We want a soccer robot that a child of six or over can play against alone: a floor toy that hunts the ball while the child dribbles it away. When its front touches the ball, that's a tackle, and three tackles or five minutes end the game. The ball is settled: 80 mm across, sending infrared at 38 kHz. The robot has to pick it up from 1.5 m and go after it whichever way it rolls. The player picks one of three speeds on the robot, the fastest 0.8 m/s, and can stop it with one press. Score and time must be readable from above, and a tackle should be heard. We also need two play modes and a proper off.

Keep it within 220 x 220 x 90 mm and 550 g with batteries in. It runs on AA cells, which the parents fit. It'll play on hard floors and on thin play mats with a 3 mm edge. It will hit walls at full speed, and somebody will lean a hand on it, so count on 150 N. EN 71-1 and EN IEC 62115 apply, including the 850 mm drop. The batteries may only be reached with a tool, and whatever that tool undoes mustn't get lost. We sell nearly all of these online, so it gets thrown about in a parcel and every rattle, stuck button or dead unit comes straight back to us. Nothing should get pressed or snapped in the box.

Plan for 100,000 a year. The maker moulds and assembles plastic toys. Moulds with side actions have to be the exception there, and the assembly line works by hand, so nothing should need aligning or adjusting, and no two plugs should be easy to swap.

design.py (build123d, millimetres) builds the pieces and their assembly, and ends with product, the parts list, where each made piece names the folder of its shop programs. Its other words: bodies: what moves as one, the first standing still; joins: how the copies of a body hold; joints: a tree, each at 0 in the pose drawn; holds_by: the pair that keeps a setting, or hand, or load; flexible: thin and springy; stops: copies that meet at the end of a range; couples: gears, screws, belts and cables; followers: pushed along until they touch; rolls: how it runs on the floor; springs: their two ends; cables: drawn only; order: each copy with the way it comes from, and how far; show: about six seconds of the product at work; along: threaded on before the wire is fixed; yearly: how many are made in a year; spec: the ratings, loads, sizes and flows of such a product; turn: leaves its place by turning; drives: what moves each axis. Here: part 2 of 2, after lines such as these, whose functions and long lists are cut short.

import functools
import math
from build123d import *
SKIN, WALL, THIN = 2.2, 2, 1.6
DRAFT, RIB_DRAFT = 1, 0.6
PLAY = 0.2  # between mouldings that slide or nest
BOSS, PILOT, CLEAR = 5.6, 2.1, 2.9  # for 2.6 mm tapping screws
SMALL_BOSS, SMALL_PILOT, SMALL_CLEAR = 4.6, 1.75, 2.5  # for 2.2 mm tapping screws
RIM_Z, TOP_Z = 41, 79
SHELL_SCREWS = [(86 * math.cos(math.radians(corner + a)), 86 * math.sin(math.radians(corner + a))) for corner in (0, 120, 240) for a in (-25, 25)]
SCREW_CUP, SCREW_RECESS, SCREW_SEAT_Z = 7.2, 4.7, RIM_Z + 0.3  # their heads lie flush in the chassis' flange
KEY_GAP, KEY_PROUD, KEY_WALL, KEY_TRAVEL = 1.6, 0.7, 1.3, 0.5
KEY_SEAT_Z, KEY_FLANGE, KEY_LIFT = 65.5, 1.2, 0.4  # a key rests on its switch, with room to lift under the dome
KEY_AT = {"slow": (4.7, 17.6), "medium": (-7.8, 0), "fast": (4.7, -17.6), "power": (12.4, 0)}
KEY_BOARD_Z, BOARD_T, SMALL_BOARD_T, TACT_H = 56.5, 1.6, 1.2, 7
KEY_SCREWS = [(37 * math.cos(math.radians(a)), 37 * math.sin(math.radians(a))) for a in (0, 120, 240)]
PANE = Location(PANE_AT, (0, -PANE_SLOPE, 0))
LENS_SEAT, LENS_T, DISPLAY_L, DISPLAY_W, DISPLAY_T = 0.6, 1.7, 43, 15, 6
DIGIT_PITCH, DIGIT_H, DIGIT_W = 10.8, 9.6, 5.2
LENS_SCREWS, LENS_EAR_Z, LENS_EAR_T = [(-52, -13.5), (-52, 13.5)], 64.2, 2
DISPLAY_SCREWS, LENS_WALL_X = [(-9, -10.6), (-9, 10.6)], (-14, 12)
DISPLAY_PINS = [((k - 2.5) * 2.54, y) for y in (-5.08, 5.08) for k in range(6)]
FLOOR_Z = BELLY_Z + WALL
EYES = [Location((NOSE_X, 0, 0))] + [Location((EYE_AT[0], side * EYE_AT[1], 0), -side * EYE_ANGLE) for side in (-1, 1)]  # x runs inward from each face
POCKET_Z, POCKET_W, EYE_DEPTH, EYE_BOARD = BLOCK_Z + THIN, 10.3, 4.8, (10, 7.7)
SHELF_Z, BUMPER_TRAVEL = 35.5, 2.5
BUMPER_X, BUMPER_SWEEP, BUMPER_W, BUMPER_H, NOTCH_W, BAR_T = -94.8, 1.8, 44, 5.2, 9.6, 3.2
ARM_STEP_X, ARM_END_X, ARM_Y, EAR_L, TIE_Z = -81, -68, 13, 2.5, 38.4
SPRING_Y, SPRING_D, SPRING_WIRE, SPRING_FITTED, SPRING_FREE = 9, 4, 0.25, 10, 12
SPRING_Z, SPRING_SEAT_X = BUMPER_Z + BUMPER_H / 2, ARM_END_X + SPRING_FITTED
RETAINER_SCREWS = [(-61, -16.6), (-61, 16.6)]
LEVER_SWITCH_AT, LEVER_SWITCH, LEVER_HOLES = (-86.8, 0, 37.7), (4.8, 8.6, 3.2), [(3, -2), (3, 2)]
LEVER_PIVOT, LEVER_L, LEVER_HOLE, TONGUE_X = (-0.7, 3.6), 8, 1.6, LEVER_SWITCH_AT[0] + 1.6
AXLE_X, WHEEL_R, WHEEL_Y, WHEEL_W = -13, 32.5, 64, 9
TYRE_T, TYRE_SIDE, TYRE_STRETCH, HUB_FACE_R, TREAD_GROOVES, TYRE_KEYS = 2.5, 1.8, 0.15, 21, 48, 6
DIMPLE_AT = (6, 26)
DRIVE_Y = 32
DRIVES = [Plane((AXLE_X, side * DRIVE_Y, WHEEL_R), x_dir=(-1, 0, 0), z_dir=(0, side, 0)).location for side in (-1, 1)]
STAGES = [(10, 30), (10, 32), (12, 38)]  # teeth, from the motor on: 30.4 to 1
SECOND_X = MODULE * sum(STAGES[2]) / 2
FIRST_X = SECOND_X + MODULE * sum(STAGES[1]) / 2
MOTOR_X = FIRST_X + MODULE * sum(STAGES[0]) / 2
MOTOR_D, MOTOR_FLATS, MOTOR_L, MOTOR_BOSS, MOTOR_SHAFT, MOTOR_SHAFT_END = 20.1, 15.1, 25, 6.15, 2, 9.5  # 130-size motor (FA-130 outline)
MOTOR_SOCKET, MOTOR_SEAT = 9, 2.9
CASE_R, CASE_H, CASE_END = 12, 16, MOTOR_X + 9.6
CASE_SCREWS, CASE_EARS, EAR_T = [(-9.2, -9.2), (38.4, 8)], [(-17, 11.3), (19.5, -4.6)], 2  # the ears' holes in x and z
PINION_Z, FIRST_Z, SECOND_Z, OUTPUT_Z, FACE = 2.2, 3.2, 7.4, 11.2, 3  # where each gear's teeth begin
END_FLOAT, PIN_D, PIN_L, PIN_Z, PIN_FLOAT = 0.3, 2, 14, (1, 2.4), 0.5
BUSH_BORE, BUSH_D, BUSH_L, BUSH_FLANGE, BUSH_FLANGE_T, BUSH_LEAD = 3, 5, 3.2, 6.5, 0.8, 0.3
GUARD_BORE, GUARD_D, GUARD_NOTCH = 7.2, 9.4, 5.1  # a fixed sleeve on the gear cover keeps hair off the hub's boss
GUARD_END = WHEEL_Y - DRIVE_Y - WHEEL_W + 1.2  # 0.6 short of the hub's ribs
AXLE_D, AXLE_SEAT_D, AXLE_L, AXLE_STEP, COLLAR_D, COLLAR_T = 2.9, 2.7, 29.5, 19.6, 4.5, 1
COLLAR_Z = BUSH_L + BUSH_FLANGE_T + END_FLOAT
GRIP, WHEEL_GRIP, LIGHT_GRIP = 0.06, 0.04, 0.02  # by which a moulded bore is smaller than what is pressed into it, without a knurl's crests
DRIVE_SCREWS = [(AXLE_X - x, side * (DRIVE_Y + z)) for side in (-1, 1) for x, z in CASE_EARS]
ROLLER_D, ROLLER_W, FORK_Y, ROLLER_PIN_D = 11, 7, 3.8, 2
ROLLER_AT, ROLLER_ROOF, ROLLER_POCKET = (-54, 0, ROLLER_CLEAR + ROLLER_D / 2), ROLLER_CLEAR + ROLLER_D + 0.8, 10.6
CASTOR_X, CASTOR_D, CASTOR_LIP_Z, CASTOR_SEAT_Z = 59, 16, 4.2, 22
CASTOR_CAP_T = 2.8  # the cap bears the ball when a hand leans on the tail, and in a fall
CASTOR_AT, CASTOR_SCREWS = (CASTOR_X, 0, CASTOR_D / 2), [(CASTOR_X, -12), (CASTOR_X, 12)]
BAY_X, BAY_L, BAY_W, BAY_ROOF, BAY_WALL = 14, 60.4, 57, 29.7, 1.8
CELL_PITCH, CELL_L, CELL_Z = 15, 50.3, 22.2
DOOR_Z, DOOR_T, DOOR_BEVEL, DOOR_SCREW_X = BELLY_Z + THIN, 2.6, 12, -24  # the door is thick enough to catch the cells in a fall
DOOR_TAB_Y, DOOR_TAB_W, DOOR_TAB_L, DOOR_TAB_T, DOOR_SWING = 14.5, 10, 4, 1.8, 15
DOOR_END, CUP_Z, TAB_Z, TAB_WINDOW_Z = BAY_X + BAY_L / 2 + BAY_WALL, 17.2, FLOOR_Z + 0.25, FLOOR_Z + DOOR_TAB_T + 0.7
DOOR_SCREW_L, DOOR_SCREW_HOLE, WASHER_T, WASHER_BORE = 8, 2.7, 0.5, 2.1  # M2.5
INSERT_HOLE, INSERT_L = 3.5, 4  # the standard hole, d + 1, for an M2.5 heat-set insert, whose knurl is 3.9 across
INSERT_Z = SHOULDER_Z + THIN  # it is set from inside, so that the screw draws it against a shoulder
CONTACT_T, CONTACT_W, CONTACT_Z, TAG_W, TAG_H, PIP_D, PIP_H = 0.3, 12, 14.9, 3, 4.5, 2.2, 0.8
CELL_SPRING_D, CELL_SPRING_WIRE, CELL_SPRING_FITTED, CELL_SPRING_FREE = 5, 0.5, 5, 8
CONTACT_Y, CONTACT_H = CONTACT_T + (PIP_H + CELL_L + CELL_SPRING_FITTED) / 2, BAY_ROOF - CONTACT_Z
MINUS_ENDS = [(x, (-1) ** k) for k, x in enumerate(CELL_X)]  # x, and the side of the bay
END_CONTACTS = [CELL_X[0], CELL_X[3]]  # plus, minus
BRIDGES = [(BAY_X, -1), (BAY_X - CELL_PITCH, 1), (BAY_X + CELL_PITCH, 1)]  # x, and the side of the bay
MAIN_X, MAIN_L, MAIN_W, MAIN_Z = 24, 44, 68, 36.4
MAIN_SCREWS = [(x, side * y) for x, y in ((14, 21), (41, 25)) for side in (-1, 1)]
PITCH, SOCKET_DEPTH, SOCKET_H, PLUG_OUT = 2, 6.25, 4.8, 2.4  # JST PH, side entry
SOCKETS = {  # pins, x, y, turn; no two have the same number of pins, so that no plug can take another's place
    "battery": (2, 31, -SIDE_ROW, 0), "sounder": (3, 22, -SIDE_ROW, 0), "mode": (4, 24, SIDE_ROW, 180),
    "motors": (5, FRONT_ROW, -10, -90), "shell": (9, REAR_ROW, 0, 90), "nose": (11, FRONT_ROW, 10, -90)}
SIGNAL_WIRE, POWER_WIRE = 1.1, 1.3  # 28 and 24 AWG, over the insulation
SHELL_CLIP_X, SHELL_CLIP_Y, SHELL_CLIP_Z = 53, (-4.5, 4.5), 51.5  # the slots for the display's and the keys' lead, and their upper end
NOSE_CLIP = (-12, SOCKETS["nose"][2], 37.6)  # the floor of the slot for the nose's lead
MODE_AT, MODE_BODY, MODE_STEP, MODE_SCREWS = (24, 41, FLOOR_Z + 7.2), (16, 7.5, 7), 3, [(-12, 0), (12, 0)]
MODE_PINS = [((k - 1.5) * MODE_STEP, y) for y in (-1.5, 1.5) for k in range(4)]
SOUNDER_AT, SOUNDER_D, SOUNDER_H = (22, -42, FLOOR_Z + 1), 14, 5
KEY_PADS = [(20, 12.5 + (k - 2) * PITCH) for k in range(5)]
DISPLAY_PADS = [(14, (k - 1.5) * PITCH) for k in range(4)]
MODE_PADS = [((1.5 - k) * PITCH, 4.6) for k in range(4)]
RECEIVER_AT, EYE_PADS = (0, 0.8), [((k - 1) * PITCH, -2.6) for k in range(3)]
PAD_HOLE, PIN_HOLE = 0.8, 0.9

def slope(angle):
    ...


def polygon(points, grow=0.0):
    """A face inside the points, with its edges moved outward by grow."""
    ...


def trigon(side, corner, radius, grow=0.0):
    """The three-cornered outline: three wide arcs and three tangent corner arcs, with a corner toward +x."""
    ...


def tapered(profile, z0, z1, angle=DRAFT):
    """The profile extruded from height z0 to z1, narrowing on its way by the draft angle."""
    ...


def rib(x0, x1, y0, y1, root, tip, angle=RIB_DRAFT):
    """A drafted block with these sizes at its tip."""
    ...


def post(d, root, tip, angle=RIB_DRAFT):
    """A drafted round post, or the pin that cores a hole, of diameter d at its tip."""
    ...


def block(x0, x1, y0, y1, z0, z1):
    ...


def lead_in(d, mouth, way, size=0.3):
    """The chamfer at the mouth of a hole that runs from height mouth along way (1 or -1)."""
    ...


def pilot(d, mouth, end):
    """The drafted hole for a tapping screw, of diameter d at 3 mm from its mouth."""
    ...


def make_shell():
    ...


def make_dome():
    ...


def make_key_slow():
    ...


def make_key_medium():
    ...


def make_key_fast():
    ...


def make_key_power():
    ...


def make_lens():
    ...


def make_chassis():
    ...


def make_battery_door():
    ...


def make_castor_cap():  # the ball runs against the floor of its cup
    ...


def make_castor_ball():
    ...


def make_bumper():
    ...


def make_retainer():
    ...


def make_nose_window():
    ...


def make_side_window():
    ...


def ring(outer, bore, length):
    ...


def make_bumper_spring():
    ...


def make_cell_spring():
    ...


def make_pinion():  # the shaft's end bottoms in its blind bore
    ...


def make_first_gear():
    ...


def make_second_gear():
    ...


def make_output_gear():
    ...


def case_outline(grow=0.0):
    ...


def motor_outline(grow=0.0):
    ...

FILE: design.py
def make_gear_case():
    with BuildPart() as case:
        add(tapered(case_outline(), CASE_H, 0, RIB_DRAFT))
        add(tapered(Pos(MOTOR_X, 0) * motor_outline(1.5), 0, -MOTOR_SOCKET, RIB_DRAFT))
        add(tapered(case_outline(-1.5), CASE_H, THIN, RIB_DRAFT), mode=Mode.SUBTRACT)
        extrude(Pos(MOTOR_X, 0) * motor_outline(-LIGHT_GRIP), amount=-MOTOR_SEAT, mode=Mode.SUBTRACT)
        add(tapered(Pos(MOTOR_X, 0) * motor_outline(-LIGHT_GRIP), -MOTOR_SEAT, -MOTOR_SOCKET, -2), mode=Mode.SUBTRACT)  # it flares from the seat, as a lead-in
        for (x, z), wall, root in zip(CASE_EARS, (1 - CASE_R, MOTOR_X - MOTOR_FLATS / 2 - 1), (CASE_H, 0)):
            add(rib(wall, x + math.copysign(3.6, x - wall), 0.08 - EAR_T / 2, EAR_T / 2 - 0.08, root, z - 3.6, 0.55))
            add(Location((x, 0, z), (90, 0, 0)) * post(CLEAR, -EAR_T, EAR_T, 0), mode=Mode.SUBTRACT)
        with Locations(*CASE_SCREWS):
            add(post(SMALL_BOSS, 1, CASE_H))
            add(pilot(SMALL_PILOT, CASE_H, 3), mode=Mode.SUBTRACT)
        for x, gear, pin in zip((FIRST_X, SECOND_X), (FIRST_Z, SECOND_Z), PIN_Z):
            with Locations((x, 0)):
                add(post(4.4, 1, gear - 0.6))
                add([post(PIN_D, gear, pin), lead_in(PIN_D, gear - 0.6, -1, 0.2)], mode=Mode.SUBTRACT)
        add(post(BUSH_D + 2.8, 1, BUSH_L))
        add([post(BUSH_D - LIGHT_GRIP, 0, BUSH_L, 0), lead_in(BUSH_D - LIGHT_GRIP, BUSH_L, -1), Pos(MOTOR_X, 0) * post(MOTOR_BOSS + 0.1, 0, THIN, 0)], mode=Mode.SUBTRACT)
    return case.part


def make_gear_cover():
    with BuildPart() as cover:
        extrude(Pos(0, 0, CASE_H) * case_outline(), amount=THIN)
        with BuildSketch(Plane.XY.offset(CASE_H)):  # lip
            add(case_outline(-1.55))
            add(case_outline(-2.65), mode=Mode.SUBTRACT)
            with Locations(*CASE_SCREWS):
                Circle(SMALL_BOSS / 2 + 1.2, mode=Mode.SUBTRACT)
        extrude(amount=-1)
        add(Pos(SECOND_X, 0) * post(4.4, CASE_H + THIN, CASE_H + THIN + 0.6))  # pad over the deeper pin socket
        for x, end, pin in zip((FIRST_X, SECOND_X), (OUTPUT_Z, OUTPUT_Z + FACE + 2 * END_FLOAT), PIN_Z):
            with Locations((x, 0)):
                add(post(4.4, CASE_H, end))
                add([post(PIN_D, end, pin + PIN_L + PIN_FLOAT, 0), lead_in(PIN_D, end, 1)], mode=Mode.SUBTRACT)
        add(post(GUARD_D, CASE_H, GUARD_END))  # it seats the bush and, beyond it, guards the hub's boss
        add(post(GUARD_BORE, GUARD_END, CASE_H + BUSH_L), mode=Mode.SUBTRACT)
        add([post(BUSH_D - LIGHT_GRIP, CASE_H, CASE_H + BUSH_L, 0), lead_in(BUSH_D - LIGHT_GRIP, CASE_H, 1)], mode=Mode.SUBTRACT)
        with Locations(*CASE_SCREWS):
            add(post(SMALL_CLEAR, CASE_H, CASE_H + THIN, 0), mode=Mode.SUBTRACT)
    return cover.part


def turned(profile):
    """The solid that an outline of (radius, z) sweeps about z."""
    with BuildPart() as part:
        with BuildSketch(Plane.XZ):
            Polygon(*profile, align=None)
        revolve(axis=Axis.Z)
    return part.part


def axle_profile():
    r, seat, edge = AXLE_D / 2, AXLE_SEAT_D / 2, 0.3
    return [(0, 0), (r - edge, 0), (r, edge), (r, COLLAR_Z), (COLLAR_D / 2, COLLAR_Z), (COLLAR_D / 2, COLLAR_Z + COLLAR_T), (r, COLLAR_Z + COLLAR_T),
            (r, AXLE_STEP - edge), (seat, AXLE_STEP), (seat, AXLE_L - edge), (seat - edge, AXLE_L), (0, AXLE_L)]


def make_axle():  # knurled under the output gear and, on a smaller seat that passes the bush, under the wheel
    return turned(axle_profile())


def make_bush():  # knurled on its seat
    bore, r, edge = BUSH_BORE / 2, BUSH_D / 2, BUSH_LEAD
    return turned([(bore, -BUSH_FLANGE_T), (BUSH_FLANGE / 2, -BUSH_FLANGE_T), (BUSH_FLANGE / 2, 0), (r, 0), (r, BUSH_L - edge), (r - edge, BUSH_L), (bore + 0.2, BUSH_L), (bore, BUSH_L - 0.2)])


def make_wheel_hub():
    """z = 0 is the outer face."""
    rim, back, web, foot = WHEEL_R - TYRE_T, 1 - WHEEL_W, WALL, AXLE_STEP + DRIVE_Y - WHEEL_Y
    with BuildPart() as hub:
        add([post(2 * rim, back, -TYRE_SIDE), post(2 * HUB_FACE_R, -TYRE_SIDE, 0, 0)])
        add([post(2 * (rim - web), back, -TYRE_SIDE - web), post(2 * (HUB_FACE_R - web), -TYRE_SIDE - web, -web, 0)], mode=Mode.SUBTRACT)
        with PolarLocations(0, 6):
            add(rib(2, rim - 1, -0.5, 0.5, -web + 0.1, back + 0.8))
        with PolarLocations(rim, TYRE_KEYS, 180 / TYRE_KEYS):  # keyways for the tyre
            add(rib(-0.6, 1, -1.5, 1.5, -TYRE_SIDE, back), mode=Mode.SUBTRACT)
        add(post(6.4, -web + 0.1, foot))
        # the crests of the axle's knurl, rolled up to 2.85, key into the bore, and its end bottoms there
        add([post(AXLE_SEAT_D - WHEEL_GRIP, foot, foot + AXLE_L - AXLE_STEP, 0), lead_in(AXLE_SEAT_D - WHEEL_GRIP, foot, 1)], mode=Mode.SUBTRACT)
    return hub.part


def make_tyre():
    rim, back = WHEEL_R - TYRE_T - TYRE_STRETCH, 1 - WHEEL_W
    with BuildPart() as tyre:
        with BuildSketch(Plane.XZ) as section:  # a bead at the inner edge keeps it on the hub
            Polygon((HUB_FACE_R, 0), (HUB_FACE_R, -TYRE_SIDE), (rim, -TYRE_SIDE), (rim + 0.05, back), (rim - 0.4, back), (rim - 0.4, back - 0.4), (rim + 0.2, -WHEEL_W), (WHEEL_R - 0.07, -WHEEL_W), (WHEEL_R, -TYRE_SIDE), (WHEEL_R, 0), align=None)
            fillet(section.vertices().group_by(Axis.Y)[-1].sort_by(Axis.X)[-1], 1.2)
        revolve(axis=Axis.Z)
        with PolarLocations(WHEEL_R, TREAD_GROOVES, 180 / TREAD_GROOVES):
            add(rib(-0.5, 1, -0.55, 0.55, -WHEEL_W, -TYRE_SIDE - 0.5), mode=Mode.SUBTRACT)
        with PolarLocations(rim, TYRE_KEYS, 180 / TYRE_KEYS):
            add(rib(TYRE_STRETCH - 0.55, 1, -1.45, 1.45, -TYRE_SIDE, back + 2))
        with Locations(DIMPLE_AT):
            add(post(1.8, 0, -0.6, 15), mode=Mode.SUBTRACT)
    return tyre.part


def make_roller():
    r, half = ROLLER_D / 2, ROLLER_W / 2
    with BuildPart() as roller:
        Sphere(r)
        add(block(-r, r, -r, r, -half, half), mode=Mode.INTERSECT)
        for side in (-1, 1):  # cored from both sides
            add(post(6.6, side * half, side * 0.8).cut(post(4.2, side * 0.8, side * half)), mode=Mode.SUBTRACT)
        add(post(ROLLER_PIN_D + PLAY, -half, half, 0), mode=Mode.SUBTRACT)
    return roller.part


def roller_pin_profile():
    r, length = ROLLER_PIN_D / 2, 2 * (FORK_Y + 2)
    return [(0, -length), (r - 0.3, -length), (r, 0.3 - length), (r, 0), (1.75, 0), (1.75, 0.5), (1.45, 0.8), (0, 0.8)]


def make_roller_pin():  # knurled under its head
    return turned(roller_pin_profile())


def contact_outline(cells, tag=0.0):
    """A contact's plate; a barb on each edge bites into the slot."""
    half = (CONTACT_W + CELL_PITCH * (len(cells) - 1)) / 2
    edge = [(half, 0), (half, 2), (half + 0.22, 2), (half + 0.22, 3.5), (half, 5), (half, CONTACT_H)]
    edge += [(TAG_W / 2, CONTACT_H), (TAG_W / 2, CONTACT_H + tag)] if tag else []
    return edge + [(-x, y) for x, y in reversed(edge)]


def battery_contact(cells, tag=0.0):
    """A pip meets a cell's plus pole, or centres the spring for its minus pole."""
    with BuildPart() as contact:
        extrude(polygon(contact_outline(cells, tag)), amount=CONTACT_T)
        with Locations(*[(x, CELL_Z - CONTACT_Z) for x in cells]):
            add(post(PIP_D, CONTACT_T, CONTACT_T + PIP_H, 45))
            add(post(PIP_D, 0, PIP_H, 45), mode=Mode.SUBTRACT)
    return contact.part


def make_bridge_contact():
    return battery_contact([-CELL_PITCH / 2, CELL_PITCH / 2])


def make_end_contact():  # with a solder tag through the bay's roof
    return battery_contact([0], TAG_H)


def socket_pins(name):
    pins, x, y, turn = SOCKETS[name]
    return [tuple(Vector(x, y) + Vector((k - (pins - 1) / 2) * PITCH, 0).rotate(Axis.Z, turn))[:2] for k in range(pins)]


def bare_board(outline, thickness, *holes):
    with BuildPart() as board:
        with BuildSketch():
            add(outline)
            for d, places in holes:
                with Locations(*places):
                    Circle(d / 2, mode=Mode.SUBTRACT)
        extrude(amount=thickness)
    return board.part


def rounded(length, width, radius, x=0.0, y=0.0):
    with BuildSketch() as outline:
        with Locations((x, y)):
            RectangleRounded(length, width, radius)
    return outline.sketch


def make_main_board():
    return bare_board(rounded(MAIN_L, MAIN_W, 1, MAIN_X), BOARD_T, (SMALL_CLEAR, MAIN_SCREWS), (0.75, [pin for name in SOCKETS for pin in socket_pins(name)]))


def make_key_board():
    return bare_board(trigon(31, 41.5, 4.5), BOARD_T, (CLEAR, KEY_SCREWS), (PAD_HOLE, KEY_PADS))


def make_display_board():
    with BuildSketch() as outline:
        RectangleRounded(DISPLAY_L + 1, DISPLAY_W + 3, 1)
        with Locations((DISPLAY_SCREWS[0][0], 0)):
            RectangleRounded(8, 2 * DISPLAY_SCREWS[1][1] + 6.4, 1)
        fillet(outline.vertices().filter_by(lambda v: abs(abs(v.Y) - DISPLAY_W / 2 - 1.5) < 0.01 and abs(v.X) < DISPLAY_L / 2 - 1), 1)
    return bare_board(outline.sketch, SMALL_BOARD_T, (SMALL_CLEAR, DISPLAY_SCREWS), (PIN_HOLE, DISPLAY_PINS), (PAD_HOLE, DISPLAY_PADS))


def make_receiver_board():
    return bare_board(rounded(*EYE_BOARD, 0.5), SMALL_BOARD_T, (PAD_HOLE, EYE_PADS))


def make_switch_board():
    return bare_board(rounded(31, 12.4, 1), BOARD_T, (CLEAR, MODE_SCREWS), (PIN_HOLE, MODE_PINS), (PAD_HOLE, MODE_PADS))


def make_motor():
    """130-size can and end cap, with two tags and a disc capacitor across them."""
    flat = -MOTOR_FLATS / 2
    with BuildPart() as motor:
        extrude(motor_outline(), amount=-MOTOR_L)
        chamfer(motor.edges().group_by(Axis.Z)[-1], 0.4)
        add([post(MOTOR_BOSS, 0, 1.6, 0), post(10, -MOTOR_L, -MOTOR_L - 2, 0)])
        add([block(flat - 2.5, flat, y - 0.15, y + 0.15, -23.5, -21.5) for y in (-4, 4)])
        add([block(flat - 1.5, flat - 1, -4, 4, -22, -21.5), Location((flat, 0, -19.5), (0, -90, 0)) * post(5, 0, 2.2, 0)])
        add([post(MOTOR_SHAFT + 0.06, -MOTOR_L - 1, 2, 0), post(13, -18.1, -2.9, 0)], mode=Mode.SUBTRACT)
    return motor.part


def make_motor_rotor():
    with BuildPart() as rotor:
        add([post(MOTOR_SHAFT, -MOTOR_L - 0.8, MOTOR_SHAFT_END, 0), post(12.4, -18, -3, 0)])
    return rotor.part


def make_gear_pin():
    return turned([(0, 0), (0.8, 0), (PIN_D / 2, 0.2), (PIN_D / 2, PIN_L - 0.2), (0.8, PIN_L), (0, PIN_L)])


def make_cell():
    return turned([(0, 0), (6.75, 0), (7.15, 0.5), (7.15, 48.6), (6.75, 49.1), (2.55, 49.1), (2.55, CELL_L), (0, CELL_L)])


def make_display():
    """Four seven-segment digits; z = 0 is the face."""
    stroke = lambda length: [(-length / 2, 0), (0.45 - length / 2, -0.45), (length / 2 - 0.45, -0.45), (length / 2, 0), (length / 2 - 0.45, 0.45), (0.45 - length / 2, 0.45)]
    with BuildSketch() as digit:
        with GridLocations(0, DIGIT_H / 2, 1, 3):
            Polygon(*stroke(DIGIT_W - 0.5), align=None)
        with GridLocations(DIGIT_W, DIGIT_H / 2, 2, 2):
            Polygon(*stroke(DIGIT_H / 2 - 0.5), align=None, rotation=90)
        with Locations((DIGIT_W / 2 + 1.5, -DIGIT_H / 2)):
            Circle(0.5)
    with BuildPart() as display:
        add(block(-DISPLAY_L / 2, DISPLAY_L / 2, -DISPLAY_W / 2, DISPLAY_W / 2, -DISPLAY_T, 0))
        with BuildSketch():
            with GridLocations(DIGIT_PITCH, 0, 4, 1):
                add(digit.sketch)
        extrude(amount=-0.4, mode=Mode.SUBTRACT)
        add(block(1 - DISPLAY_L / 2, DISPLAY_L / 2 - 1, 1 - DISPLAY_W / 2, DISPLAY_W / 2 - 1, -DISPLAY_T, 1.5 - DISPLAY_T), mode=Mode.SUBTRACT)
        with Locations(*DISPLAY_PINS):
            add(post(0.5, 1.5 - DISPLAY_T, -DISPLAY_T - 2.2, 0))
    return display.part


def make_receiver():
    """Surface-mount infrared receiver, 4 x 5 x 4, with a crossed shield over its lens; z = 0 is the front of its board."""
    front = -2.1
    with BuildPart() as receiver:
        add(block(-2, 2, -2.5, 2.5, front, 0))
        with GridLocations(5.4, 2.54, 2, 2):
            add(block(-0.7, 0.7, -0.25, 0.25, -0.3, 0))
        with Locations((0, 0, front)):
            Sphere(1.7)
            for turn in (45, -45):
                Cylinder(1.9, 0.5, rotation=(90, turn, 0))
    return receiver.part


def make_tact_switch():
    with BuildPart() as switch:
        add(block(-3, 3, -3, 3, 0, 3.5))
        with GridLocations(7.4, 4.5, 2, 2):
            add(block(-0.8, 0.8, -0.35, 0.35, 0, 0.3))
        add([post(3.6, 3.5, 2, 0), post(4.6, 3, 2.4 - KEY_TRAVEL, 0)], mode=Mode.SUBTRACT)
    return switch.part


def make_tact_plunger():
    return turned([(0, 2.4), (2.2, 2.4), (2.2, 3), (1.75, 3), (1.75, 3.8), (1.5, TACT_H), (0, TACT_H)])


def make_lever_switch():
    length, width, height = LEVER_SWITCH
    with BuildPart() as switch:
        add(block(0, length, -width / 2, width / 2, 0, height))
        add([block(LEVER_PIVOT[0] - 0.7, 0, LEVER_PIVOT[1] - 0.7, width / 2, z, z + 0.4) for z in (0, height - 0.4)])
        add([block(length, length + 2.5, y - 0.4, y + 0.4, 1.45, 1.75) for y in (-1, 1)])
        with Locations(*LEVER_HOLES):
            add(post(LEVER_HOLE, 0, height, 0), mode=Mode.SUBTRACT)
        with Locations(LEVER_PIVOT):
            add(post(0.7, 0, height, 0), mode=Mode.SUBTRACT)
    return switch.part


def make_switch_lever():
    with BuildPart() as lever:
        add([post(0.64, 0, LEVER_SWITCH[2], 0), block(-0.1, 0.1, -LEVER_L, 0, 0.45, LEVER_SWITCH[2] - 0.45)])
    return lever.part


def make_mode_switch():
    """z = 0 is the underside of its board."""
    length, width, height = MODE_BODY
    with BuildPart() as switch:
        add(block(-length / 2, length / 2, -width / 2, width / 2, -height, 0))
        add([block(-MODE_STEP - 4, MODE_STEP + 4, -3, 3, 0.5 - height, -2), block(-MODE_STEP - 1.6, MODE_STEP + 1.6, -1.6, 1.6, -height, -2)], mode=Mode.SUBTRACT)
        with Locations(*MODE_PINS):
            add(post(0.6, 0, 2.8, 0))
    return switch.part


def make_mode_slider():
    with BuildPart() as slider:
        add([block(-4, 4, -2.95, 2.95, 0.55 - MODE_BODY[2], -2.05), block(-1.5, 1.5, -1.5, 1.5, -MODE_BODY[2] - 4, -3)])
    return slider.part


def make_sounder():
    with BuildPart() as sounder:
        add(post(SOUNDER_D, 0, SOUNDER_H, 0))
        add(post(2, 0, 1, 0), mode=Mode.SUBTRACT)
        with GridLocations(PITCH, 0, 2, 1):
            add(post(0.8, SOUNDER_H, SOUNDER_H + 1.5, 0))
    return sounder.part


def plug_body(pins, end, grip=0.0):
    """The part of a JST PH housing that enters its socket, with the rib that keys it."""
    return [block(-pins - 0.3 - grip, pins + 0.3 + grip, end, -1.4, 0.6, 4), block(-0.6, 0.6, end, -1.4, 4, SOCKET_H)]


def make_socket(pins):
    with BuildPart() as socket:
        add(block(-pins - 0.95, pins + 0.95, -SOCKET_DEPTH, 1.35, 0, SOCKET_H))
        add(plug_body(pins, -SOCKET_DEPTH), mode=Mode.SUBTRACT)
        with GridLocations(PITCH, 0, pins, 1):
            add(post(0.5, 0, -BOARD_T - 1.2, 0))
    return socket.part


def make_plug(pins):
    with BuildPart() as plug:
        add(plug_body(pins, -SOCKET_DEPTH - 1, LIGHT_GRIP) + [block(-pins - 0.9, pins + 0.9, -SOCKET_DEPTH - PLUG_OUT, -SOCKET_DEPTH - 1, 0.2, SOCKET_H - 0.2)])
    return plug.part


def pan_screw(d, length, head, height, point):
    with BuildPart() as screw:
        tip = [(0.1 * d, -length), (d / 2, 0.8 * d - length)] if point else [(d / 2 - 0.3, -length), (d / 2, 0.3 - length)]
        add(turned([(0, -length), *tip, (d / 2, 0), (head / 2, 0), (head / 2, 0.55 * height), (0.33 * head, height), (0, height)]))
        with BuildSketch(Plane.XY.offset(height)):
            Rectangle(d, d / 5)
            Rectangle(d / 5, d)
        extrude(amount=-0.6 * height, mode=Mode.SUBTRACT)
    return screw.part


def make_long_screw():
    return pan_screw(2.6, 8, 4.9, 2.16, True)


def make_small_screw():
    return pan_screw(2.2, 6.5, 4.2, 1.83, True)


def make_door_screw():
    return pan_screw(2.5, DOOR_SCREW_L, 5, 2.1, False)


def make_door_washer():
    """Its three tongues sit in the root of the screw's thread behind the door, so that the screw can't be lost."""
    with BuildPart() as washer:
        add(ring(5, WASHER_BORE, WASHER_T))
        with PolarLocations(WASHER_BORE / 2, 3):
            add(block(-0.5, 0.6, -0.3, 0.3, 0, WASHER_T), mode=Mode.SUBTRACT)
    return washer.part


def make_door_insert():  # drawn at the size of its hole, without the knurl that melts 0.2 deep into the boss
    with BuildPart() as insert:
        add(post(INSERT_HOLE, 0, -INSERT_L, 0))
        add(post(2.5, 0, -INSERT_L, 0), mode=Mode.SUBTRACT)
    return insert.part


def lever_angle(stroke=0.0):
    """The angle at which the switch's lever rests with its tip on the bumper."""
    return math.degrees(math.asin((LEVER_SWITCH_AT[0] + LEVER_PIVOT[0] - BUMPER_X - stroke - BAR_T - 0.1) / LEVER_L))


def socket_place(name):
    _, x, y, turn = SOCKETS[name]
    return Location((x, y, MAIN_Z + BOARD_T), turn)


def on_wall(x, side, inward=0.0, z=CONTACT_Z):
    """A place on an end wall of the battery bay, with z toward the cells."""
    return Plane((x, side * (CONTACT_Y - inward), z), x_dir=(side, 0, 0), z_dir=(0, -side, 0)).location


FLIP, INWARD = Rot(180, 0, 0), Plane.YZ.location
EYE_BOARDS = [eye * INWARD * Pos(0, POCKET_Z + 0.05 + EYE_BOARD[1] / 2, EYE_DEPTH) for eye in EYES]
DISPLAY_BOARD = PANE * Pos(0, 0, -LENS_T - DISPLAY_T) * FLIP
LEVER_AT = (LEVER_SWITCH_AT[0] + LEVER_PIVOT[0], LEVER_PIVOT[1], LEVER_SWITCH_AT[2])

if __name__ == "__main__":
    gear_case, gear_cover, motor, rotor, pinion = make_gear_case(), make_gear_cover(), make_motor(), make_motor_rotor(), make_pinion()
    first_gear, second_gear, output_gear, gear_pin = make_first_gear(), make_second_gear(), make_output_gear(), make_gear_pin()
    axle, bush, hub, tyre = make_axle(), make_bush(), make_wheel_hub(), make_tyre()
    side_window, receiver, receiver_board, spring = make_side_window(), make_receiver(), make_receiver_board(), make_bumper_spring()
    bridge_contact, end_contact, cell, tact_switch, tact_plunger = make_bridge_contact(), make_end_contact(), make_cell(), make_tact_switch(), make_tact_plunger()
    cell_spring, long_screw, small_screw = make_cell_spring(), make_long_screw(), make_small_screw()
    socket, plug = ({name: make(pins) for name, (pins, *_) in SOCKETS.items()} for make in (make_socket, make_plug))
    assembly = Compound(children=[
        Location() * make_chassis(),  # Chassis-1
        Location() * make_shell(),  # Shell-1
        Location() * make_dome(),  # Dome-1
        Location() * make_key_slow(),  # Key slow-1
        Location() * make_key_medium(),  # Key medium-1
        Location() * make_key_fast(),  # Key fast-1
        Location() * make_key_power(),  # Key power-1
        Location((0, 0, KEY_BOARD_Z - BOARD_T)) * make_key_board(),  # Key board-1
        *[Location((*at, KEY_BOARD_Z)) * tact_switch for at in KEY_AT.values()],  # Tact switch
        *[Location((*at, KEY_BOARD_Z)) * tact_plunger for at in KEY_AT.values()],  # Tact plunger
        PANE * make_lens(),  # Lens-1
        PANE * Location((0, 0, -LENS_T)) * make_display(),  # Display-1
        DISPLAY_BOARD * make_display_board(),  # Display board-1
        Location() * make_bumper(),  # Bumper-1
        *[Location((ARM_END_X, y, SPRING_Z), (0, 90, 0)) * spring for y in (-SPRING_Y, SPRING_Y)],  # Bumper spring
        Location() * make_retainer(),  # Retainer-1
        Location(LEVER_SWITCH_AT) * make_lever_switch(),  # Lever switch-1
        Location(LEVER_AT, -lever_angle()) * make_switch_lever(),  # Switch lever-1
        EYES[0] * INWARD * make_nose_window(),  # Nose window-1
        *[eye * INWARD * side_window for eye in EYES[1:]],  # Side window
        *[place * receiver_board for place in EYE_BOARDS],  # Receiver board
        *[place * Location(RECEIVER_AT) * receiver for place in EYE_BOARDS],  # Receiver
        *[drive * gear_case for drive in DRIVES],  # Gear case
        *[drive * gear_cover for drive in DRIVES],  # Gear cover
        *[drive * Location((MOTOR_X, 0, 0)) * motor for drive in DRIVES],  # Motor
        *[drive * Location((MOTOR_X, 0, 0)) * rotor for drive in DRIVES],  # Motor rotor
        *[drive * Location((MOTOR_X, 0, 0)) * pinion for drive in DRIVES],  # Pinion
        *[drive * Location((FIRST_X, 0, 0)) * first_gear for drive in DRIVES],  # First gear
        *[drive * Location((SECOND_X, 0, 0)) * second_gear for drive in DRIVES],  # Second gear
        *[drive * output_gear for drive in DRIVES],  # Output gear
        *[drive * Location((x, 0, z)) * gear_pin for drive in DRIVES for x, z in zip((FIRST_X, SECOND_X), PIN_Z)],  # Gear pin
        *[drive * place * bush for drive in DRIVES for place in (Location((0, 0, BUSH_L)) * FLIP, Location((0, 0, CASE_H)))],  # Bush
        *[drive * axle for drive in DRIVES],  # Axle
        *[drive * Location((0, 0, WHEEL_Y - DRIVE_Y)) * hub for drive in DRIVES],  # Wheel hub
        *[drive * Location((0, 0, WHEEL_Y - DRIVE_Y)) * tyre for drive in DRIVES],  # Tyre
        Location(ROLLER_AT, (90, 0, 0)) * make_roller(),  # Roller-1
        Location((ROLLER_AT[0], FORK_Y + 2, ROLLER_AT[2]), (-90, 0, 0)) * make_roller_pin(),  # Roller pin-1
        Location(CASTOR_AT) * make_castor_ball(),  # Castor ball-1
        Location() * make_castor_cap(),  # Castor cap-1
        *[on_wall(x, side) * bridge_contact for x, side in BRIDGES],  # Bridge contact
        *[on_wall(x, -1) * end_contact for x in END_CONTACTS],  # End contact
        *[on_wall(x, side, CONTACT_T, CELL_Z) * cell_spring for x, side in MINUS_ENDS],  # Cell spring
        *[on_wall(x, side, CONTACT_T + CELL_SPRING_FITTED, CELL_Z) * cell for x, side in MINUS_ENDS],  # Cell
        Location() * make_battery_door(),  # Battery door-1
        Location((DOOR_SCREW_X, 0, INSERT_Z + INSERT_L)) * make_door_insert(),  # Door insert-1
        Location((DOOR_SCREW_X, 0, CUP_Z)) * make_door_washer(),  # Door washer-1
        Location((DOOR_SCREW_X, 0, CUP_Z - THIN)) * FLIP * make_door_screw(),  # Door screw-1
        Location((0, 0, MAIN_Z)) * make_main_board(),  # Main board-1
        socket_place("battery") * socket["battery"],  # Socket 2 pin-1
        socket_place("sounder") * socket["sounder"],  # Socket 3 pin-1
        socket_place("mode") * socket["mode"],  # Socket 4 pin-1
        socket_place("motors") * socket["motors"],  # Socket 5 pin-1
        socket_place("shell") * socket["shell"],  # Socket 9 pin-1
        socket_place("nose") * socket["nose"],  # Socket 11 pin-1
        socket_place("battery") * plug["battery"],  # Plug 2 pin-1
        socket_place("sounder") * plug["sounder"],  # Plug 3 pin-1
        socket_place("mode") * plug["mode"],  # Plug 4 pin-1
        socket_place("motors") * plug["motors"],  # Plug 5 pin-1
        socket_place("shell") * plug["shell"],  # Plug 9 pin-1
        socket_place("nose") * plug["nose"],  # Plug 11 pin-1
        Location(MODE_AT) * make_switch_board(),  # Switch board-1
        Location(MODE_AT) * make_mode_switch(),  # Mode switch-1
        Location(MODE_AT) * Location((-MODE_STEP, 0, 0)) * make_mode_slider(),  # Mode slider-1
        Location(SOUNDER_AT) * make_sounder(),  # Sounder-1
        *[Location((*at, SCREW_SEAT_Z)) * FLIP * small_screw for at in SHELL_SCREWS],  # Shell screw
        *[Location((*at, KEY_BOARD_Z - BOARD_T)) * FLIP * long_screw for at in KEY_SCREWS],  # Key board screw
        *[Location((*at, WHEEL_R + EAR_T / 2)) * long_screw for at in DRIVE_SCREWS],  # Drive screw
        *[Location((*at, RIM_Z + THIN)) * long_screw for at in RETAINER_SCREWS],  # Retainer screw
        *[Location((*at, CASTOR_SEAT_Z + CASTOR_CAP_T)) * long_screw for at in CASTOR_SCREWS],  # Castor screw
        *[Location((*at, MAIN_Z + BOARD_T)) * small_screw for at in MAIN_SCREWS],  # Main board screw
        *[Location(MODE_AT) * Location((*at, BOARD_T)) * long_screw for at in MODE_SCREWS],  # Switch board screw
        *[drive * Location((*at, CASE_H + THIN)) * small_screw for drive in DRIVES for at in CASE_SCREWS],  # Cover screw

        *[DISPLAY_BOARD * Location((*at, SMALL_BOARD_T)) * small_screw for at in DISPLAY_SCREWS],  # Display screw
        *[Location((*at, LENS_EAR_Z - LENS_EAR_T)) * FLIP * small_screw for at in LENS_SCREWS],  # Lens screw
    ])

BLACK, GREEN, CLEAR_GREEN = "#17141a plastic", "#46e63c plastic", "#14a85a clear"


def made(name, material, finish, **more):
    return {name: {"folder": name.lower().replace(" ", "_"), "material": material, "finish": finish, **more}}


def bought(names, what, finishes, material, grams):
    return {name: {"bought": what, "finish": finish, "material": material, "grams": mass} for name, finish, mass in zip(names, finishes, grams)}


def copies(name, count):
    return [f"{name}-{k + 1}" for k in range(count)]


def put(names, way=None, travel=30):
    step = {"put": [names] if isinstance(names, str) else names}
    return {**step, "from": way, "travel": travel} if way else step


def point(place, *at):
    return (place * Pos(*at)).position


def wire(d, colour, corners):
    """A wire along the corners, each rounded to a little over three diameters."""
    corners = [Vector(corner) for corner in corners]
    through = [(corners[0], corners[1] - corners[0])]
    for before, corner, after in zip(corners, corners[1:], corners[2:]):
        coming, going = (corner - before).normalized(), (after - corner).normalized()
        reach = 3.2 * d * slope(coming.get_angle(going) / 2)
        through += [(corner - coming * reach, coming), (corner + going * reach, going)]
    through.append((corners[-1], corners[-1] - corners[-2]))
    return {"d": d, "finish": f"{colour} plastic", "through": [["frame", [round(v, 2) for v in at], [round(v, 3) for v in way.normalized()]] for at, way in through]}


def into_plug(name, pin, straight):
    """The last two corners of a wire that ends in a plug's pin, counted from 0."""
    x = (pin - (SOCKETS[name][0] - 1) / 2) * PITCH
    return [point(socket_place(name), x, -SOCKET_DEPTH - PLUG_OUT - back, SOCKET_H / 2) for back in (straight, 0)]


def through_nose_clip(column, row, pin):
    """The corners of a wire from ahead of the nose's clip to its pin; three columns of wires lie in the slot."""
    x, y, z = Vector(NOSE_CLIP) + (0, column * SIGNAL_WIRE, (row + 0.5) * SIGNAL_WIRE)
    return [(x - 5, y, z), (x + 3, y, z), *into_plug("nose", pin, 2.5)]


def through_shell_clip(slot, row, pin):
    """The corners of a wire from under the key board through the shell's clip, and round a loop in the tail to its pin."""
    y, z, last = SHELL_CLIP_Y[slot], SHELL_CLIP_Z - (row + 0.5) * SIGNAL_WIRE, into_plug("shell", pin, 37)
    return [(SHELL_CLIP_X - 8, y, z), (SHELL_CLIP_X + 4, y, z), (last[0].X - 8, last[0].Y, SHELL_CLIP_Z - 2), (last[0].X, last[0].Y, SHELL_CLIP_Z - 2), *last]


def harness():
    over, wires = WHEEL_R + CASE_R + 1.3, []
    for k, colour in enumerate(("red", "black")):
        # from the end contacts: plus, then minus
        tag, last = Vector(END_CONTACTS[k], -CONTACT_Y, BAY_ROOF + TAG_H - 1), into_plug("battery", k, 10)
        start = [tag] if k else [tag + (TAG_W / 2, 0, 0), Vector(last[0].X - 4.5, tag.Y, tag.Z)]
        wires.append(wire(POWER_WIRE, colour, [*start, (start[-1].X, last[0].Y, tag.Z), *last]))
        for side, pin in ((-1, 4 - k), (1, k)):
            tag, last = Vector(AXLE_X - MOTOR_X + MOTOR_FLATS / 2 + 2.5, side * (DRIVE_Y - 22.5), WHEEL_R + 4 - 8 * k), into_plug("motors", pin, 7)
            wires.append(wire(POWER_WIRE, colour, [tag, tag + (4, 0, 0), (-21 - 3 * k, last[0].Y, 36 - 2 * k), (-15, last[0].Y, 36 - 2 * k), *last]))
        pin = Vector(SOUNDER_AT) + ((k - 0.5) * PITCH, 0, SOUNDER_H + 1.5)
        wires.append(wire(SIGNAL_WIRE, colour, [pin, *into_plug("sounder", 2 * k, -pin.Y - MAIN_W / 2 - PLUG_OUT)]))
        pin = Vector(LEVER_SWITCH_AT) + (LEVER_SWITCH[0] + 2.5, 1 - 2 * k, 1.6)
        wires.append(wire(SIGNAL_WIRE, "white", [pin, (-56, pin.Y, pin.Z), (-38, pin.Y, 42), *through_nose_clip(-k, 3, 6 + k)]))
    for k, colour in enumerate(("orange", "black", "blue", "black")):
        pad = Vector(MODE_AT) + (*MODE_PADS[k], BOARD_T)
        wires.append(wire(SIGNAL_WIRE, colour, [pad, *into_plug("mode", k, pad.Y - MAIN_W / 2 - PLUG_OUT)]))
    for k, colour in enumerate(("yellow", "black", "red")):
        for board, column, first in zip(EYE_BOARDS, (0, -1, 1), (3, 8, 0)):  # nose, left and right receiver
            pad, back = (point(board, *EYE_PADS[2 - k], SMALL_BOARD_T + out) for out in (0, 3))
            beside = [(-63, back.Y, back.Z), (-58, back.Y, over), (-40, back.Y, over + k * SIGNAL_WIRE)]
            between = [(-70, pad.Y, pad.Z), (-40, pad.Y, 38), (-32, pad.Y, 38)]
            wires.append(wire(SIGNAL_WIRE, colour, [pad, back, *(beside if column else between), *through_nose_clip(column, k, first + k)]))
    for k, colour in enumerate(("red", "black", "green", "blue")):
        pad, back = (point(DISPLAY_BOARD, *DISPLAY_PADS[3 - k], SMALL_BOARD_T + out) for out in (0, 5))
        wires.append(wire(SIGNAL_WIRE, colour, [pad, back, (back.X, back.Y, SHELL_CLIP_Z - 2), (30, back.Y, SHELL_CLIP_Z - 2), *through_shell_clip(0, k, k)]))
    for k, colour in enumerate(("black", "white", "yellow", "green", "blue")):
        x, y = KEY_PADS[k]
        wires.append(wire(SIGNAL_WIRE, colour, [(x, y, KEY_BOARD_Z - BOARD_T), (x, y, SHELL_CLIP_Z - 2), (x + 8, y, SHELL_CLIP_Z - 2), *through_shell_clip(1, k, 4 + k)]))
    return wires


UP, DOWN = [0, 0, 1], [0, 0, -1]
SIDES = [("left", 1, -1), ("right", 2, 1)]  # name, copy number, sign of y
KEYS = [(key, k + 1) for k, key in enumerate(KEY_AT)]
SHAFTS = [("wheel", 0), ("second gear", SECOND_X), ("first gear", FIRST_X), ("rotor", MOTOR_X)]
PLUGS = {name: f"{pins} pin-1" for name, (pins, *_) in SOCKETS.items()}
MOUTHS = {name: [round(v) for v in Vector(0, -1).rotate(Axis.Z, turn)] for name, (*_, turn) in SOCKETS.items()}
INWARDS = [[round(v, 4) for v in point(eye, 1, 0, 0) - eye.position] for eye in EYES]
PANE_BACK = [round(v, 4) for v in point(PANE, 0, 0, -1) - PANE.position]
DOOR_OUT = [round(-(DOOR_TAB_L + 0.4) * v, 2) for v in Vector(1, 0).rotate(Axis.Y, -DOOR_SWING)]
WINDOWS = ["Nose window-1", *copies("Side window", 2)]
CONTACTS = copies("Bridge contact", 3) + copies("End contact", 2)
SPRUNG_CONTACTS = ["Bridge contact-2", "Bridge contact-1", "Bridge contact-3", "End contact-2"]  # at each cell's minus end


def drive_steps(side, n, y):
    out, inward = [0, y, 0], [0, -y, 0]
    return [
        {"group": f"{side} axle", "steps": [put(f"Axle-{n}"), put(f"Output gear-{n}", out)]},
        {"group": f"{side} cover", "steps": [put(f"Gear cover-{n}"), put(f"Bush-{2 * n}", inward, 10)]},
        {"group": f"{side} tyred wheel", "steps": [put(f"Wheel hub-{n}"), put(f"Tyre-{n}", out, 12)]},
        {"group": f"{side} drive", "steps": [
            put(f"Gear case-{n}"), put(f"Bush-{2 * n - 1}", out), put([f"Motor-{n}", f"Motor rotor-{n}"], inward), put(f"Pinion-{n}", out),
            put([f"Gear pin-{2 * n - 1}", f"Gear pin-{2 * n}"], out), put(f"First gear-{n}", out), put(f"Second gear-{n}", out), put(f"@{side} axle", out),
            put(f"@{side} cover", out), put([f"Cover screw-{2 * n - 1}", f"Cover screw-{2 * n}"], out, 12), put(f"@{side} tyred wheel", out)]},
        put(f"@{side} drive", UP, 60)]


def contact_steps(k):
    return [{"group": f"contact {k + 1}", "steps": [put(SPRUNG_CONTACTS[k]), put(f"Cell spring-{k + 1}", [0, -MINUS_ENDS[k][1], 0], 10)]}, put(f"@contact {k + 1}", DOWN)]


def eye_steps(k):
    outward = [-v for v in INWARDS[k]]
    return [{"group": f"eye {k + 1}", "steps": [put(f"Receiver board-{k + 1}"), put(f"Receiver-{k + 1}", outward, 10), put(WINDOWS[k], outward, 10)]}, put(f"@eye {k + 1}", UP)]


product = {
    "name": "Ball-chasing soccer robot",
    "yearly": 100000,
    "pieces": {
        **made("Shell", "ABS", BLACK), **made("Dome", "ABS", BLACK), **made("Chassis", "ABS", GREEN), **made("Battery door", "ABS", GREEN),
        **made("Key slow", "ABS", GREEN), **made("Key medium", "ABS", GREEN), **made("Key fast", "ABS", GREEN), **made("Key power", "ABS", GREEN),
        **made("Lens", "PC", CLEAR_GREEN), **made("Nose window", "PC", CLEAR_GREEN), **made("Side window", "PC", CLEAR_GREEN),
        **made("Bumper", "acetal (POM)", GREEN), **made("Retainer", "ABS", BLACK, set=True), **made("Bumper spring", "stainless steel 304", "stainless steel"),
        **made("Gear case", "ABS", "#d8d8d0 plastic"), **made("Gear cover", "ABS", "#d8d8d0 plastic"),
        **made("Pinion", "acetal (POM)", "white plastic"), **made("First gear", "PA6", "#e8e0c8 plastic"),
        **made("Second gear", "acetal (POM)", "white plastic"), **made("Output gear", "PA6", "#e8e0c8 plastic"),
        **made("Axle", "bolt steel 23MnB4", "nickel"), **made("Bush", "brass C360", "brass"),
        **made("Wheel hub", "ABS", BLACK), **made("Tyre", "TPE", "black rubber"),
        **made("Roller", "acetal (POM)", GREEN), **made("Roller pin", "cold-heading steel C10C", "nickel"), **made("Castor cap", "ABS", BLACK),
        **made("Bridge contact", "steel DC01", "nickel"), **made("End contact", "steel DC01", "nickel"), **made("Cell spring", "spring steel", "nickel"),
        **made("Main board", "FR4", "green"), **made("Key board", "FR4", "green"), **made("Display board", "FR4", "green"),
        **made("Receiver board", "FR4", "green"), **made("Switch board", "FR4", "green"),
        **bought(["Motor", "Motor rotor"], "brushed DC motor, 130 size, 6 V 2 W 11000 rpm, with knurled shaft and 100 nF capacitor", ["zinc steel", "steel"], "steel", [12, 6]),
        **bought(["Tact switch", "Tact plunger"], "tact switch 6 x 6 x 7, 1.6 N, 0.5 mm travel, 12 V 50 mA", ["steel", "black plastic"], "PA6", [0.2, 0.05]),
        **bought(["Lever switch", "Switch lever"], "micro switch with lever 8.6 x 4.8 x 3.2, 0.15 N, 30 V 0.1 A", ["black plastic", "stainless steel"], "PA6", [0.3, 0.05]),
        **bought(["Mode switch", "Mode slider"], "slide switch 2P3T with detents, 16 x 7.5 x 7, 50 V 0.3 A", ["zinc steel", "black plastic"], "steel", [1.5, 0.3]),
        **bought(["Display"], "four-digit seven-segment LED display, 10 mm, green, common anode, 2.1 V 10 mA a segment", ["#3fae6c plastic"], "PC", [5]),
        **bought(["Receiver"], "infrared receiver module, surface-mount, top view, shielded, 4 x 5 x 4, 38 kHz, 3.3 V", ["zinc steel"], "steel", [0.2]),
        **bought(["Castor ball"], f"acetal ball {CASTOR_D}", ["white plastic"], "acetal (POM)", [3]),
        **bought(["Sounder"], "magnetic buzzer 14 x 5, 3 V 42 ohm", ["black plastic"], "ABS", [2]),
        **{f"Socket {pins} pin": {"bought": f"JST PH connector header S{pins}B-PH-K, 2 A", "finish": "white plastic", "material": "PA6", "grams": 0.1 * pins} for pins, *_ in SOCKETS.values()},
        **{f"Plug {pins} pin": {"bought": f"JST PH connector housing PHR-{pins} with crimp terminals, 2 A", "finish": "white plastic", "material": "PA6", "grams": 0.1 * pins} for pins, *_ in SOCKETS.values()},
        "Cell": {"bought": "CELL AA", "grams": 23}, "Gear pin": {"bought": f"ISO2338 {PIN_D}x{PIN_L}"},
        "Door screw": {"bought": f"ISO7045 M2.5x{DOOR_SCREW_L}"}, "Door insert": {"bought": f"INSERT M2.5x{INSERT_L}"},
        "Door washer": {"bought": f"retaining washer for M2.5 screws, nylon, 5 x {WASHER_BORE} x {WASHER_T}", "finish": "white plastic", "material": "PA6", "grams": 0.01, "flexible": True},
        **{f"{name} screw": {"bought": "TAPPING 2.6x8"} for name in ("Key board", "Drive", "Retainer", "Castor", "Switch board")},
        **{f"{name} screw": {"bought": "TAPPING 2.2x6.5"} for name in ("Shell", "Main board", "Cover", "Display", "Lens")},
    },
    "bodies": {
        "frame": ["Chassis-1"],
        **{f"{side} wheel": [f"{name}-{n}" for name in ("Axle", "Output gear", "Wheel hub", "Tyre")] for side, n, _ in SIDES},
        **{f"{side} second gear": [f"Second gear-{n}"] for side, n, _ in SIDES},
        **{f"{side} first gear": [f"First gear-{n}"] for side, n, _ in SIDES},
        **{f"{side} rotor": [f"Motor rotor-{n}", f"Pinion-{n}"] for side, n, _ in SIDES},
        **{f"{key} key": [f"Key {key}-1", f"Tact plunger-{n}"] for key, n in KEYS},  # a key only rests on its plunger
        "front roller": ["Roller-1"], "castor": ["Castor ball-1"], "bumper": ["Bumper-1"], "switch lever": ["Switch lever-1"], "mode slider": ["Mode slider-1"],
    },
    "joins": [
        *[[f"{a}-{n}", f"{b}-{n}", "press"] for _, n, _ in SIDES for a, b in (("Output gear", "Axle"), ("Wheel hub", "Axle"), ("Pinion", "Motor rotor"))],
        *[[f"Motor-{n}", f"Gear case-{n}", "press"] for _, n, _ in SIDES],  # a push fit: its flats take the torque and the chassis' saddle keeps it in
        *[[f"Bush-{2 * n - 1 + k}", f"{seat}-{n}", "press"] for _, n, _ in SIDES for k, seat in enumerate(("Gear case", "Gear cover"))],
        ["Roller pin-1", "Chassis-1", "press"], ["Retainer-1", "Lever switch-1", "stake"],
        *[[name, "Chassis-1", "press"] for name in CONTACTS],  # held by their barbs, and shut in by the door
        ["Door insert-1", "Chassis-1", "press"],  # set hot, so that the boss flows into its knurl
        *[[f"Cell spring-{k + 1}", plate, "solder"] for k, plate in enumerate(SPRUNG_CONTACTS)],
        *[[f"Tyre-{n}", f"Wheel hub-{n}", "snap"] for _, n, _ in SIDES],
        ["Sounder-1", "Chassis-1", "glue"],
        ["Display-1", "Display board-1", "solder"], ["Mode switch-1", "Switch board-1", "solder"],
        *[[f"Receiver-{n}", f"Receiver board-{n}", "solder"] for n in (1, 2, 3)],
        *[[name, "Key board-1", "solder"] for name in copies("Tact switch", 4)],
        *[[f"Socket {size}", "Main board-1", "solder"] for size in PLUGS.values()],
        *[[f"Plug {size}", f"Socket {size}", "press"] for size in PLUGS.values()],  # they click home on the housings' own detents
    ],
    "joints": [
        *[{"name": f"{side} {shaft}", "type": "hinge", "on": "frame", "moves": f"{side} {shaft}", "at": [AXLE_X - x, y * (DRIVE_Y + CASE_H / 2), WHEEL_R], "axis": [0, -1, 0]} for side, _, y in SIDES for shaft, x in SHAFTS],
        {"name": "front roller", "type": "hinge", "on": "frame", "moves": "front roller", "at": ROLLER_AT, "axis": [0, -1, 0]},
        {"name": "castor", "type": "ball", "on": "frame", "moves": "castor", "at": CASTOR_AT, "axis": [0, -1, 0]},
        {"name": "bumper", "type": "slide", "on": "frame", "moves": "bumper", "at": [ARM_STEP_X, 0, SPRING_Z], "axis": [1, 0, 0], "range": [0, BUMPER_TRAVEL]},
        {"name": "switch lever", "type": "hinge", "on": "frame", "moves": "switch lever", "at": LEVER_AT, "axis": UP, "range": [0, math.ceil(lever_angle() - lever_angle(BUMPER_TRAVEL))]},
        *[{"name": f"{key} key", "type": "slide", "on": "frame", "moves": f"{key} key", "at": [*KEY_AT[key], KEY_SEAT_Z], "axis": DOWN, "range": [0, KEY_TRAVEL], "holds_by": [f"Tact switch-{n}", f"Tact plunger-{n}"]} for key, n in KEYS],
        {"name": "mode slider", "type": "slide", "on": "frame", "moves": "mode slider", "at": [*MODE_AT[:2], FLOOR_Z + 3], "axis": [1, 0, 0], "range": [0, 2 * MODE_STEP], "holds_by": ["Mode switch-1", "Mode slider-1"]},
    ],
    "stops": [
        *[{"joint": "bumper", "at": at, "between": ["Bumper-1", "Chassis-1"]} for at in (0, BUMPER_TRAVEL)],
        *[{"joint": f"{key} key", "at": at, "between": [f"Tact plunger-{n}", f"Tact switch-{n}"]} for key, n in KEYS for at in (0, KEY_TRAVEL)],
        *[{"joint": "mode slider", "at": at, "between": ["Mode slider-1", "Mode switch-1"]} for at in (0, 2 * MODE_STEP)],
    ],
    "couples": [
        {"follows": f"{side} {follower}", "drive": f"{side} {driver}", "ratio": -wheel / pinion, "between": [f"{a}-{n}", f"{b}-{n}"]}
        for side, n, _ in SIDES
        for (driver, _), (follower, _), (pinion, wheel), a, b in zip(SHAFTS, SHAFTS[1:], STAGES[::-1], ("Second gear", "First gear", "Pinion"), ("Output gear", "Second gear", "First gear"))],
    "followers": [{"joint": "switch lever", "between": ["Switch lever-1", "Bumper-1"], "toward": -1}],
    "springs": [{"copy": f"Bumper spring-{n}", "from": ["bumper", [ARM_END_X, y * SPRING_Y, SPRING_Z]], "to": ["frame", [SPRING_SEAT_X, y * SPRING_Y, SPRING_Z]]} for _, n, y in SIDES],
    "rolls": {"along": [-1, 0, 0], "wheels": [["left wheel", "Tyre-1"], ["right wheel", "Tyre-2"], ["castor.turn", "Castor ball-1"]]},
    # The motor gives 1.2 mN m running and 4.5 mN m at the driver's limit of 1 A; the three stages pass on 73%.
    "drives": [{"joint": f"{side} wheel", "by": [f"Motor-{n}", f"Motor rotor-{n}"], "rated": 0.026, "peak": 0.1, "speed": 1800} for side, n, _ in SIDES],
    # Rails: 6 V, 2.2 A peak, from four AA cells through a polarity guard, a 1.5 A resettable fuse and a MOSFET, whose gate the mode
    #   switch works (4 wires, 13 uA; its middle position cuts all); 3.3 V, 200 mA peak, from a SOT-223 regulator (0.5 W at most), for
    #   controller and sounder and, through a second MOSFET, for the display and receiver boards.
    # Motors: one bridge each of the DRV8833 on 6 V, limited to 1 A (1.2 W in the chip, led into the ground planes by its pad), through a
    #   0.5 A resettable fuse each and 24 AWG pairs; it brakes by shorting them, and they have no encoders. The controller reads both
    #   shunts and the fault pin, and ends a stall after a second.
    # On 3.3 V, by 28 AWG: three infrared receivers (3 wires each), the bumper's switch (2) and the four keys (5) go to inputs of the
    #   controller; the display's driver (4) and the sounder's transistor (2) hang on its outputs.
    # The power key cuts both drives at the bridges' sleep pin; held for 3 s, it has the controller keep them asleep, switch display and
    #   receivers off and sleep itself, at 40 uA in all.
    "cables": harness(),
    "order": [
        put("Chassis-1"), put("Door insert-1", UP), put("End contact-1", DOWN), *[step for k in range(4) for step in contact_steps(k)],
        put("Roller-1", DOWN, 15), put("Roller pin-1", [0, 1, 0], 13),
        put("Castor ball-1", UP, 45), put("Castor cap-1", UP), put(copies("Castor screw", 2), UP), put("Sounder-1", UP),
        {"group": "mode switch", "steps": [put("Switch board-1"), put(["Mode switch-1", "Mode slider-1"], DOWN, 10)]},
        put("@mode switch", UP), put(copies("Switch board screw", 2), UP),
        *[step for k in range(3) for step in eye_steps(k)],
        {"group": "sprung bumper", "steps": [put("Bumper-1"), put(copies("Bumper spring", 2), [1, 0, 0], 10)]}, put("@sprung bumper", UP),
        {"group": "retainer", "steps": [put("Retainer-1"), put(["Lever switch-1", "Switch lever-1"], DOWN, 10)]},
        put("@retainer", UP), put(copies("Retainer screw", 2), UP),
        *[step for side in SIDES for step in drive_steps(*side)], put(copies("Drive screw", 4), UP),
        {"group": "controller", "steps": [put("Main board-1"), put([f"Socket {size}" for size in PLUGS.values()], UP, 10)]},
        put("@controller", UP), put(copies("Main board screw", 4), UP),
        *[put(f"Plug {size}", MOUTHS[name], 6) for name, size in PLUGS.items()],
        {"group": "score", "steps": [put("Display board-1"), put("Display-1", [-v for v in PANE_BACK], 10), put("Lens-1", [-v for v in PANE_BACK], 12), put(copies("Display screw", 2), PANE_BACK, 10)]},
        {"group": "keypad", "steps": [put("Key board-1"), *[put([f"Tact switch-{n}", f"Tact plunger-{n}"], UP, 10) for _, n in KEYS]]},
        {"group": "top", "steps": [
            put("Shell-1"), put("@score", DOWN, 45), put(copies("Lens screw", 2), DOWN), put("Dome-1", DOWN, 40),
            *[put(f"Key {key}-1", DOWN, 40) for key in KEY_AT], put("@keypad", DOWN), put(copies("Key board screw", 3), DOWN)]},
        put("@top", UP, 40), put(copies("Shell screw", 6), DOWN, 45),
        put(copies("Cell", 4), DOWN), put("Door washer-1", DOWN, 10),  # each cell goes in minus end first, against its spring
        {"put": ["Battery door-1"], "turn": {"at": [DOOR_END, 0, FLOOR_Z], "axis": [0, -1, 0], "angle": DOOR_SWING}, "path": [DOOR_OUT, [0, 0, -20]]},
        put("Door screw-1", DOWN, 12),
    ],
    "show": [
        {"move": {"medium key": KEY_TRAVEL}, "seconds": 0.3}, {"move": {"medium key": 0}, "seconds": 0.3},
        {"move": {"left wheel": -180, "right wheel": 180}, "seconds": 1}, {"move": {"left wheel": 0, "right wheel": 0}, "seconds": 1},
        {"move": {"roll": 300}, "seconds": 1.5}, {"move": {"bumper": BUMPER_TRAVEL}, "seconds": 0.3}, {"move": {"bumper": 0}, "seconds": 0.3},
        {"move": {"roll": 0}, "seconds": 1.5},
    ],
    "spec": {
        "grams": 492,
        "size": [None, 190, 80], "volts": 6,
        "loads": [
            *[{"joint": f"{side} wheel", "newton_metres": 0.1} for side, _, _ in SIDES],
            {"on": "Bumper-1", "newtons": 290, "way": [1, 0, 0], "at": [BUMPER_X, 0, SPRING_Z]},
            {"on": "Shell-1", "newtons": 150, "way": DOWN, "at": [-35, 0, TOP_Z]}],
    },
}
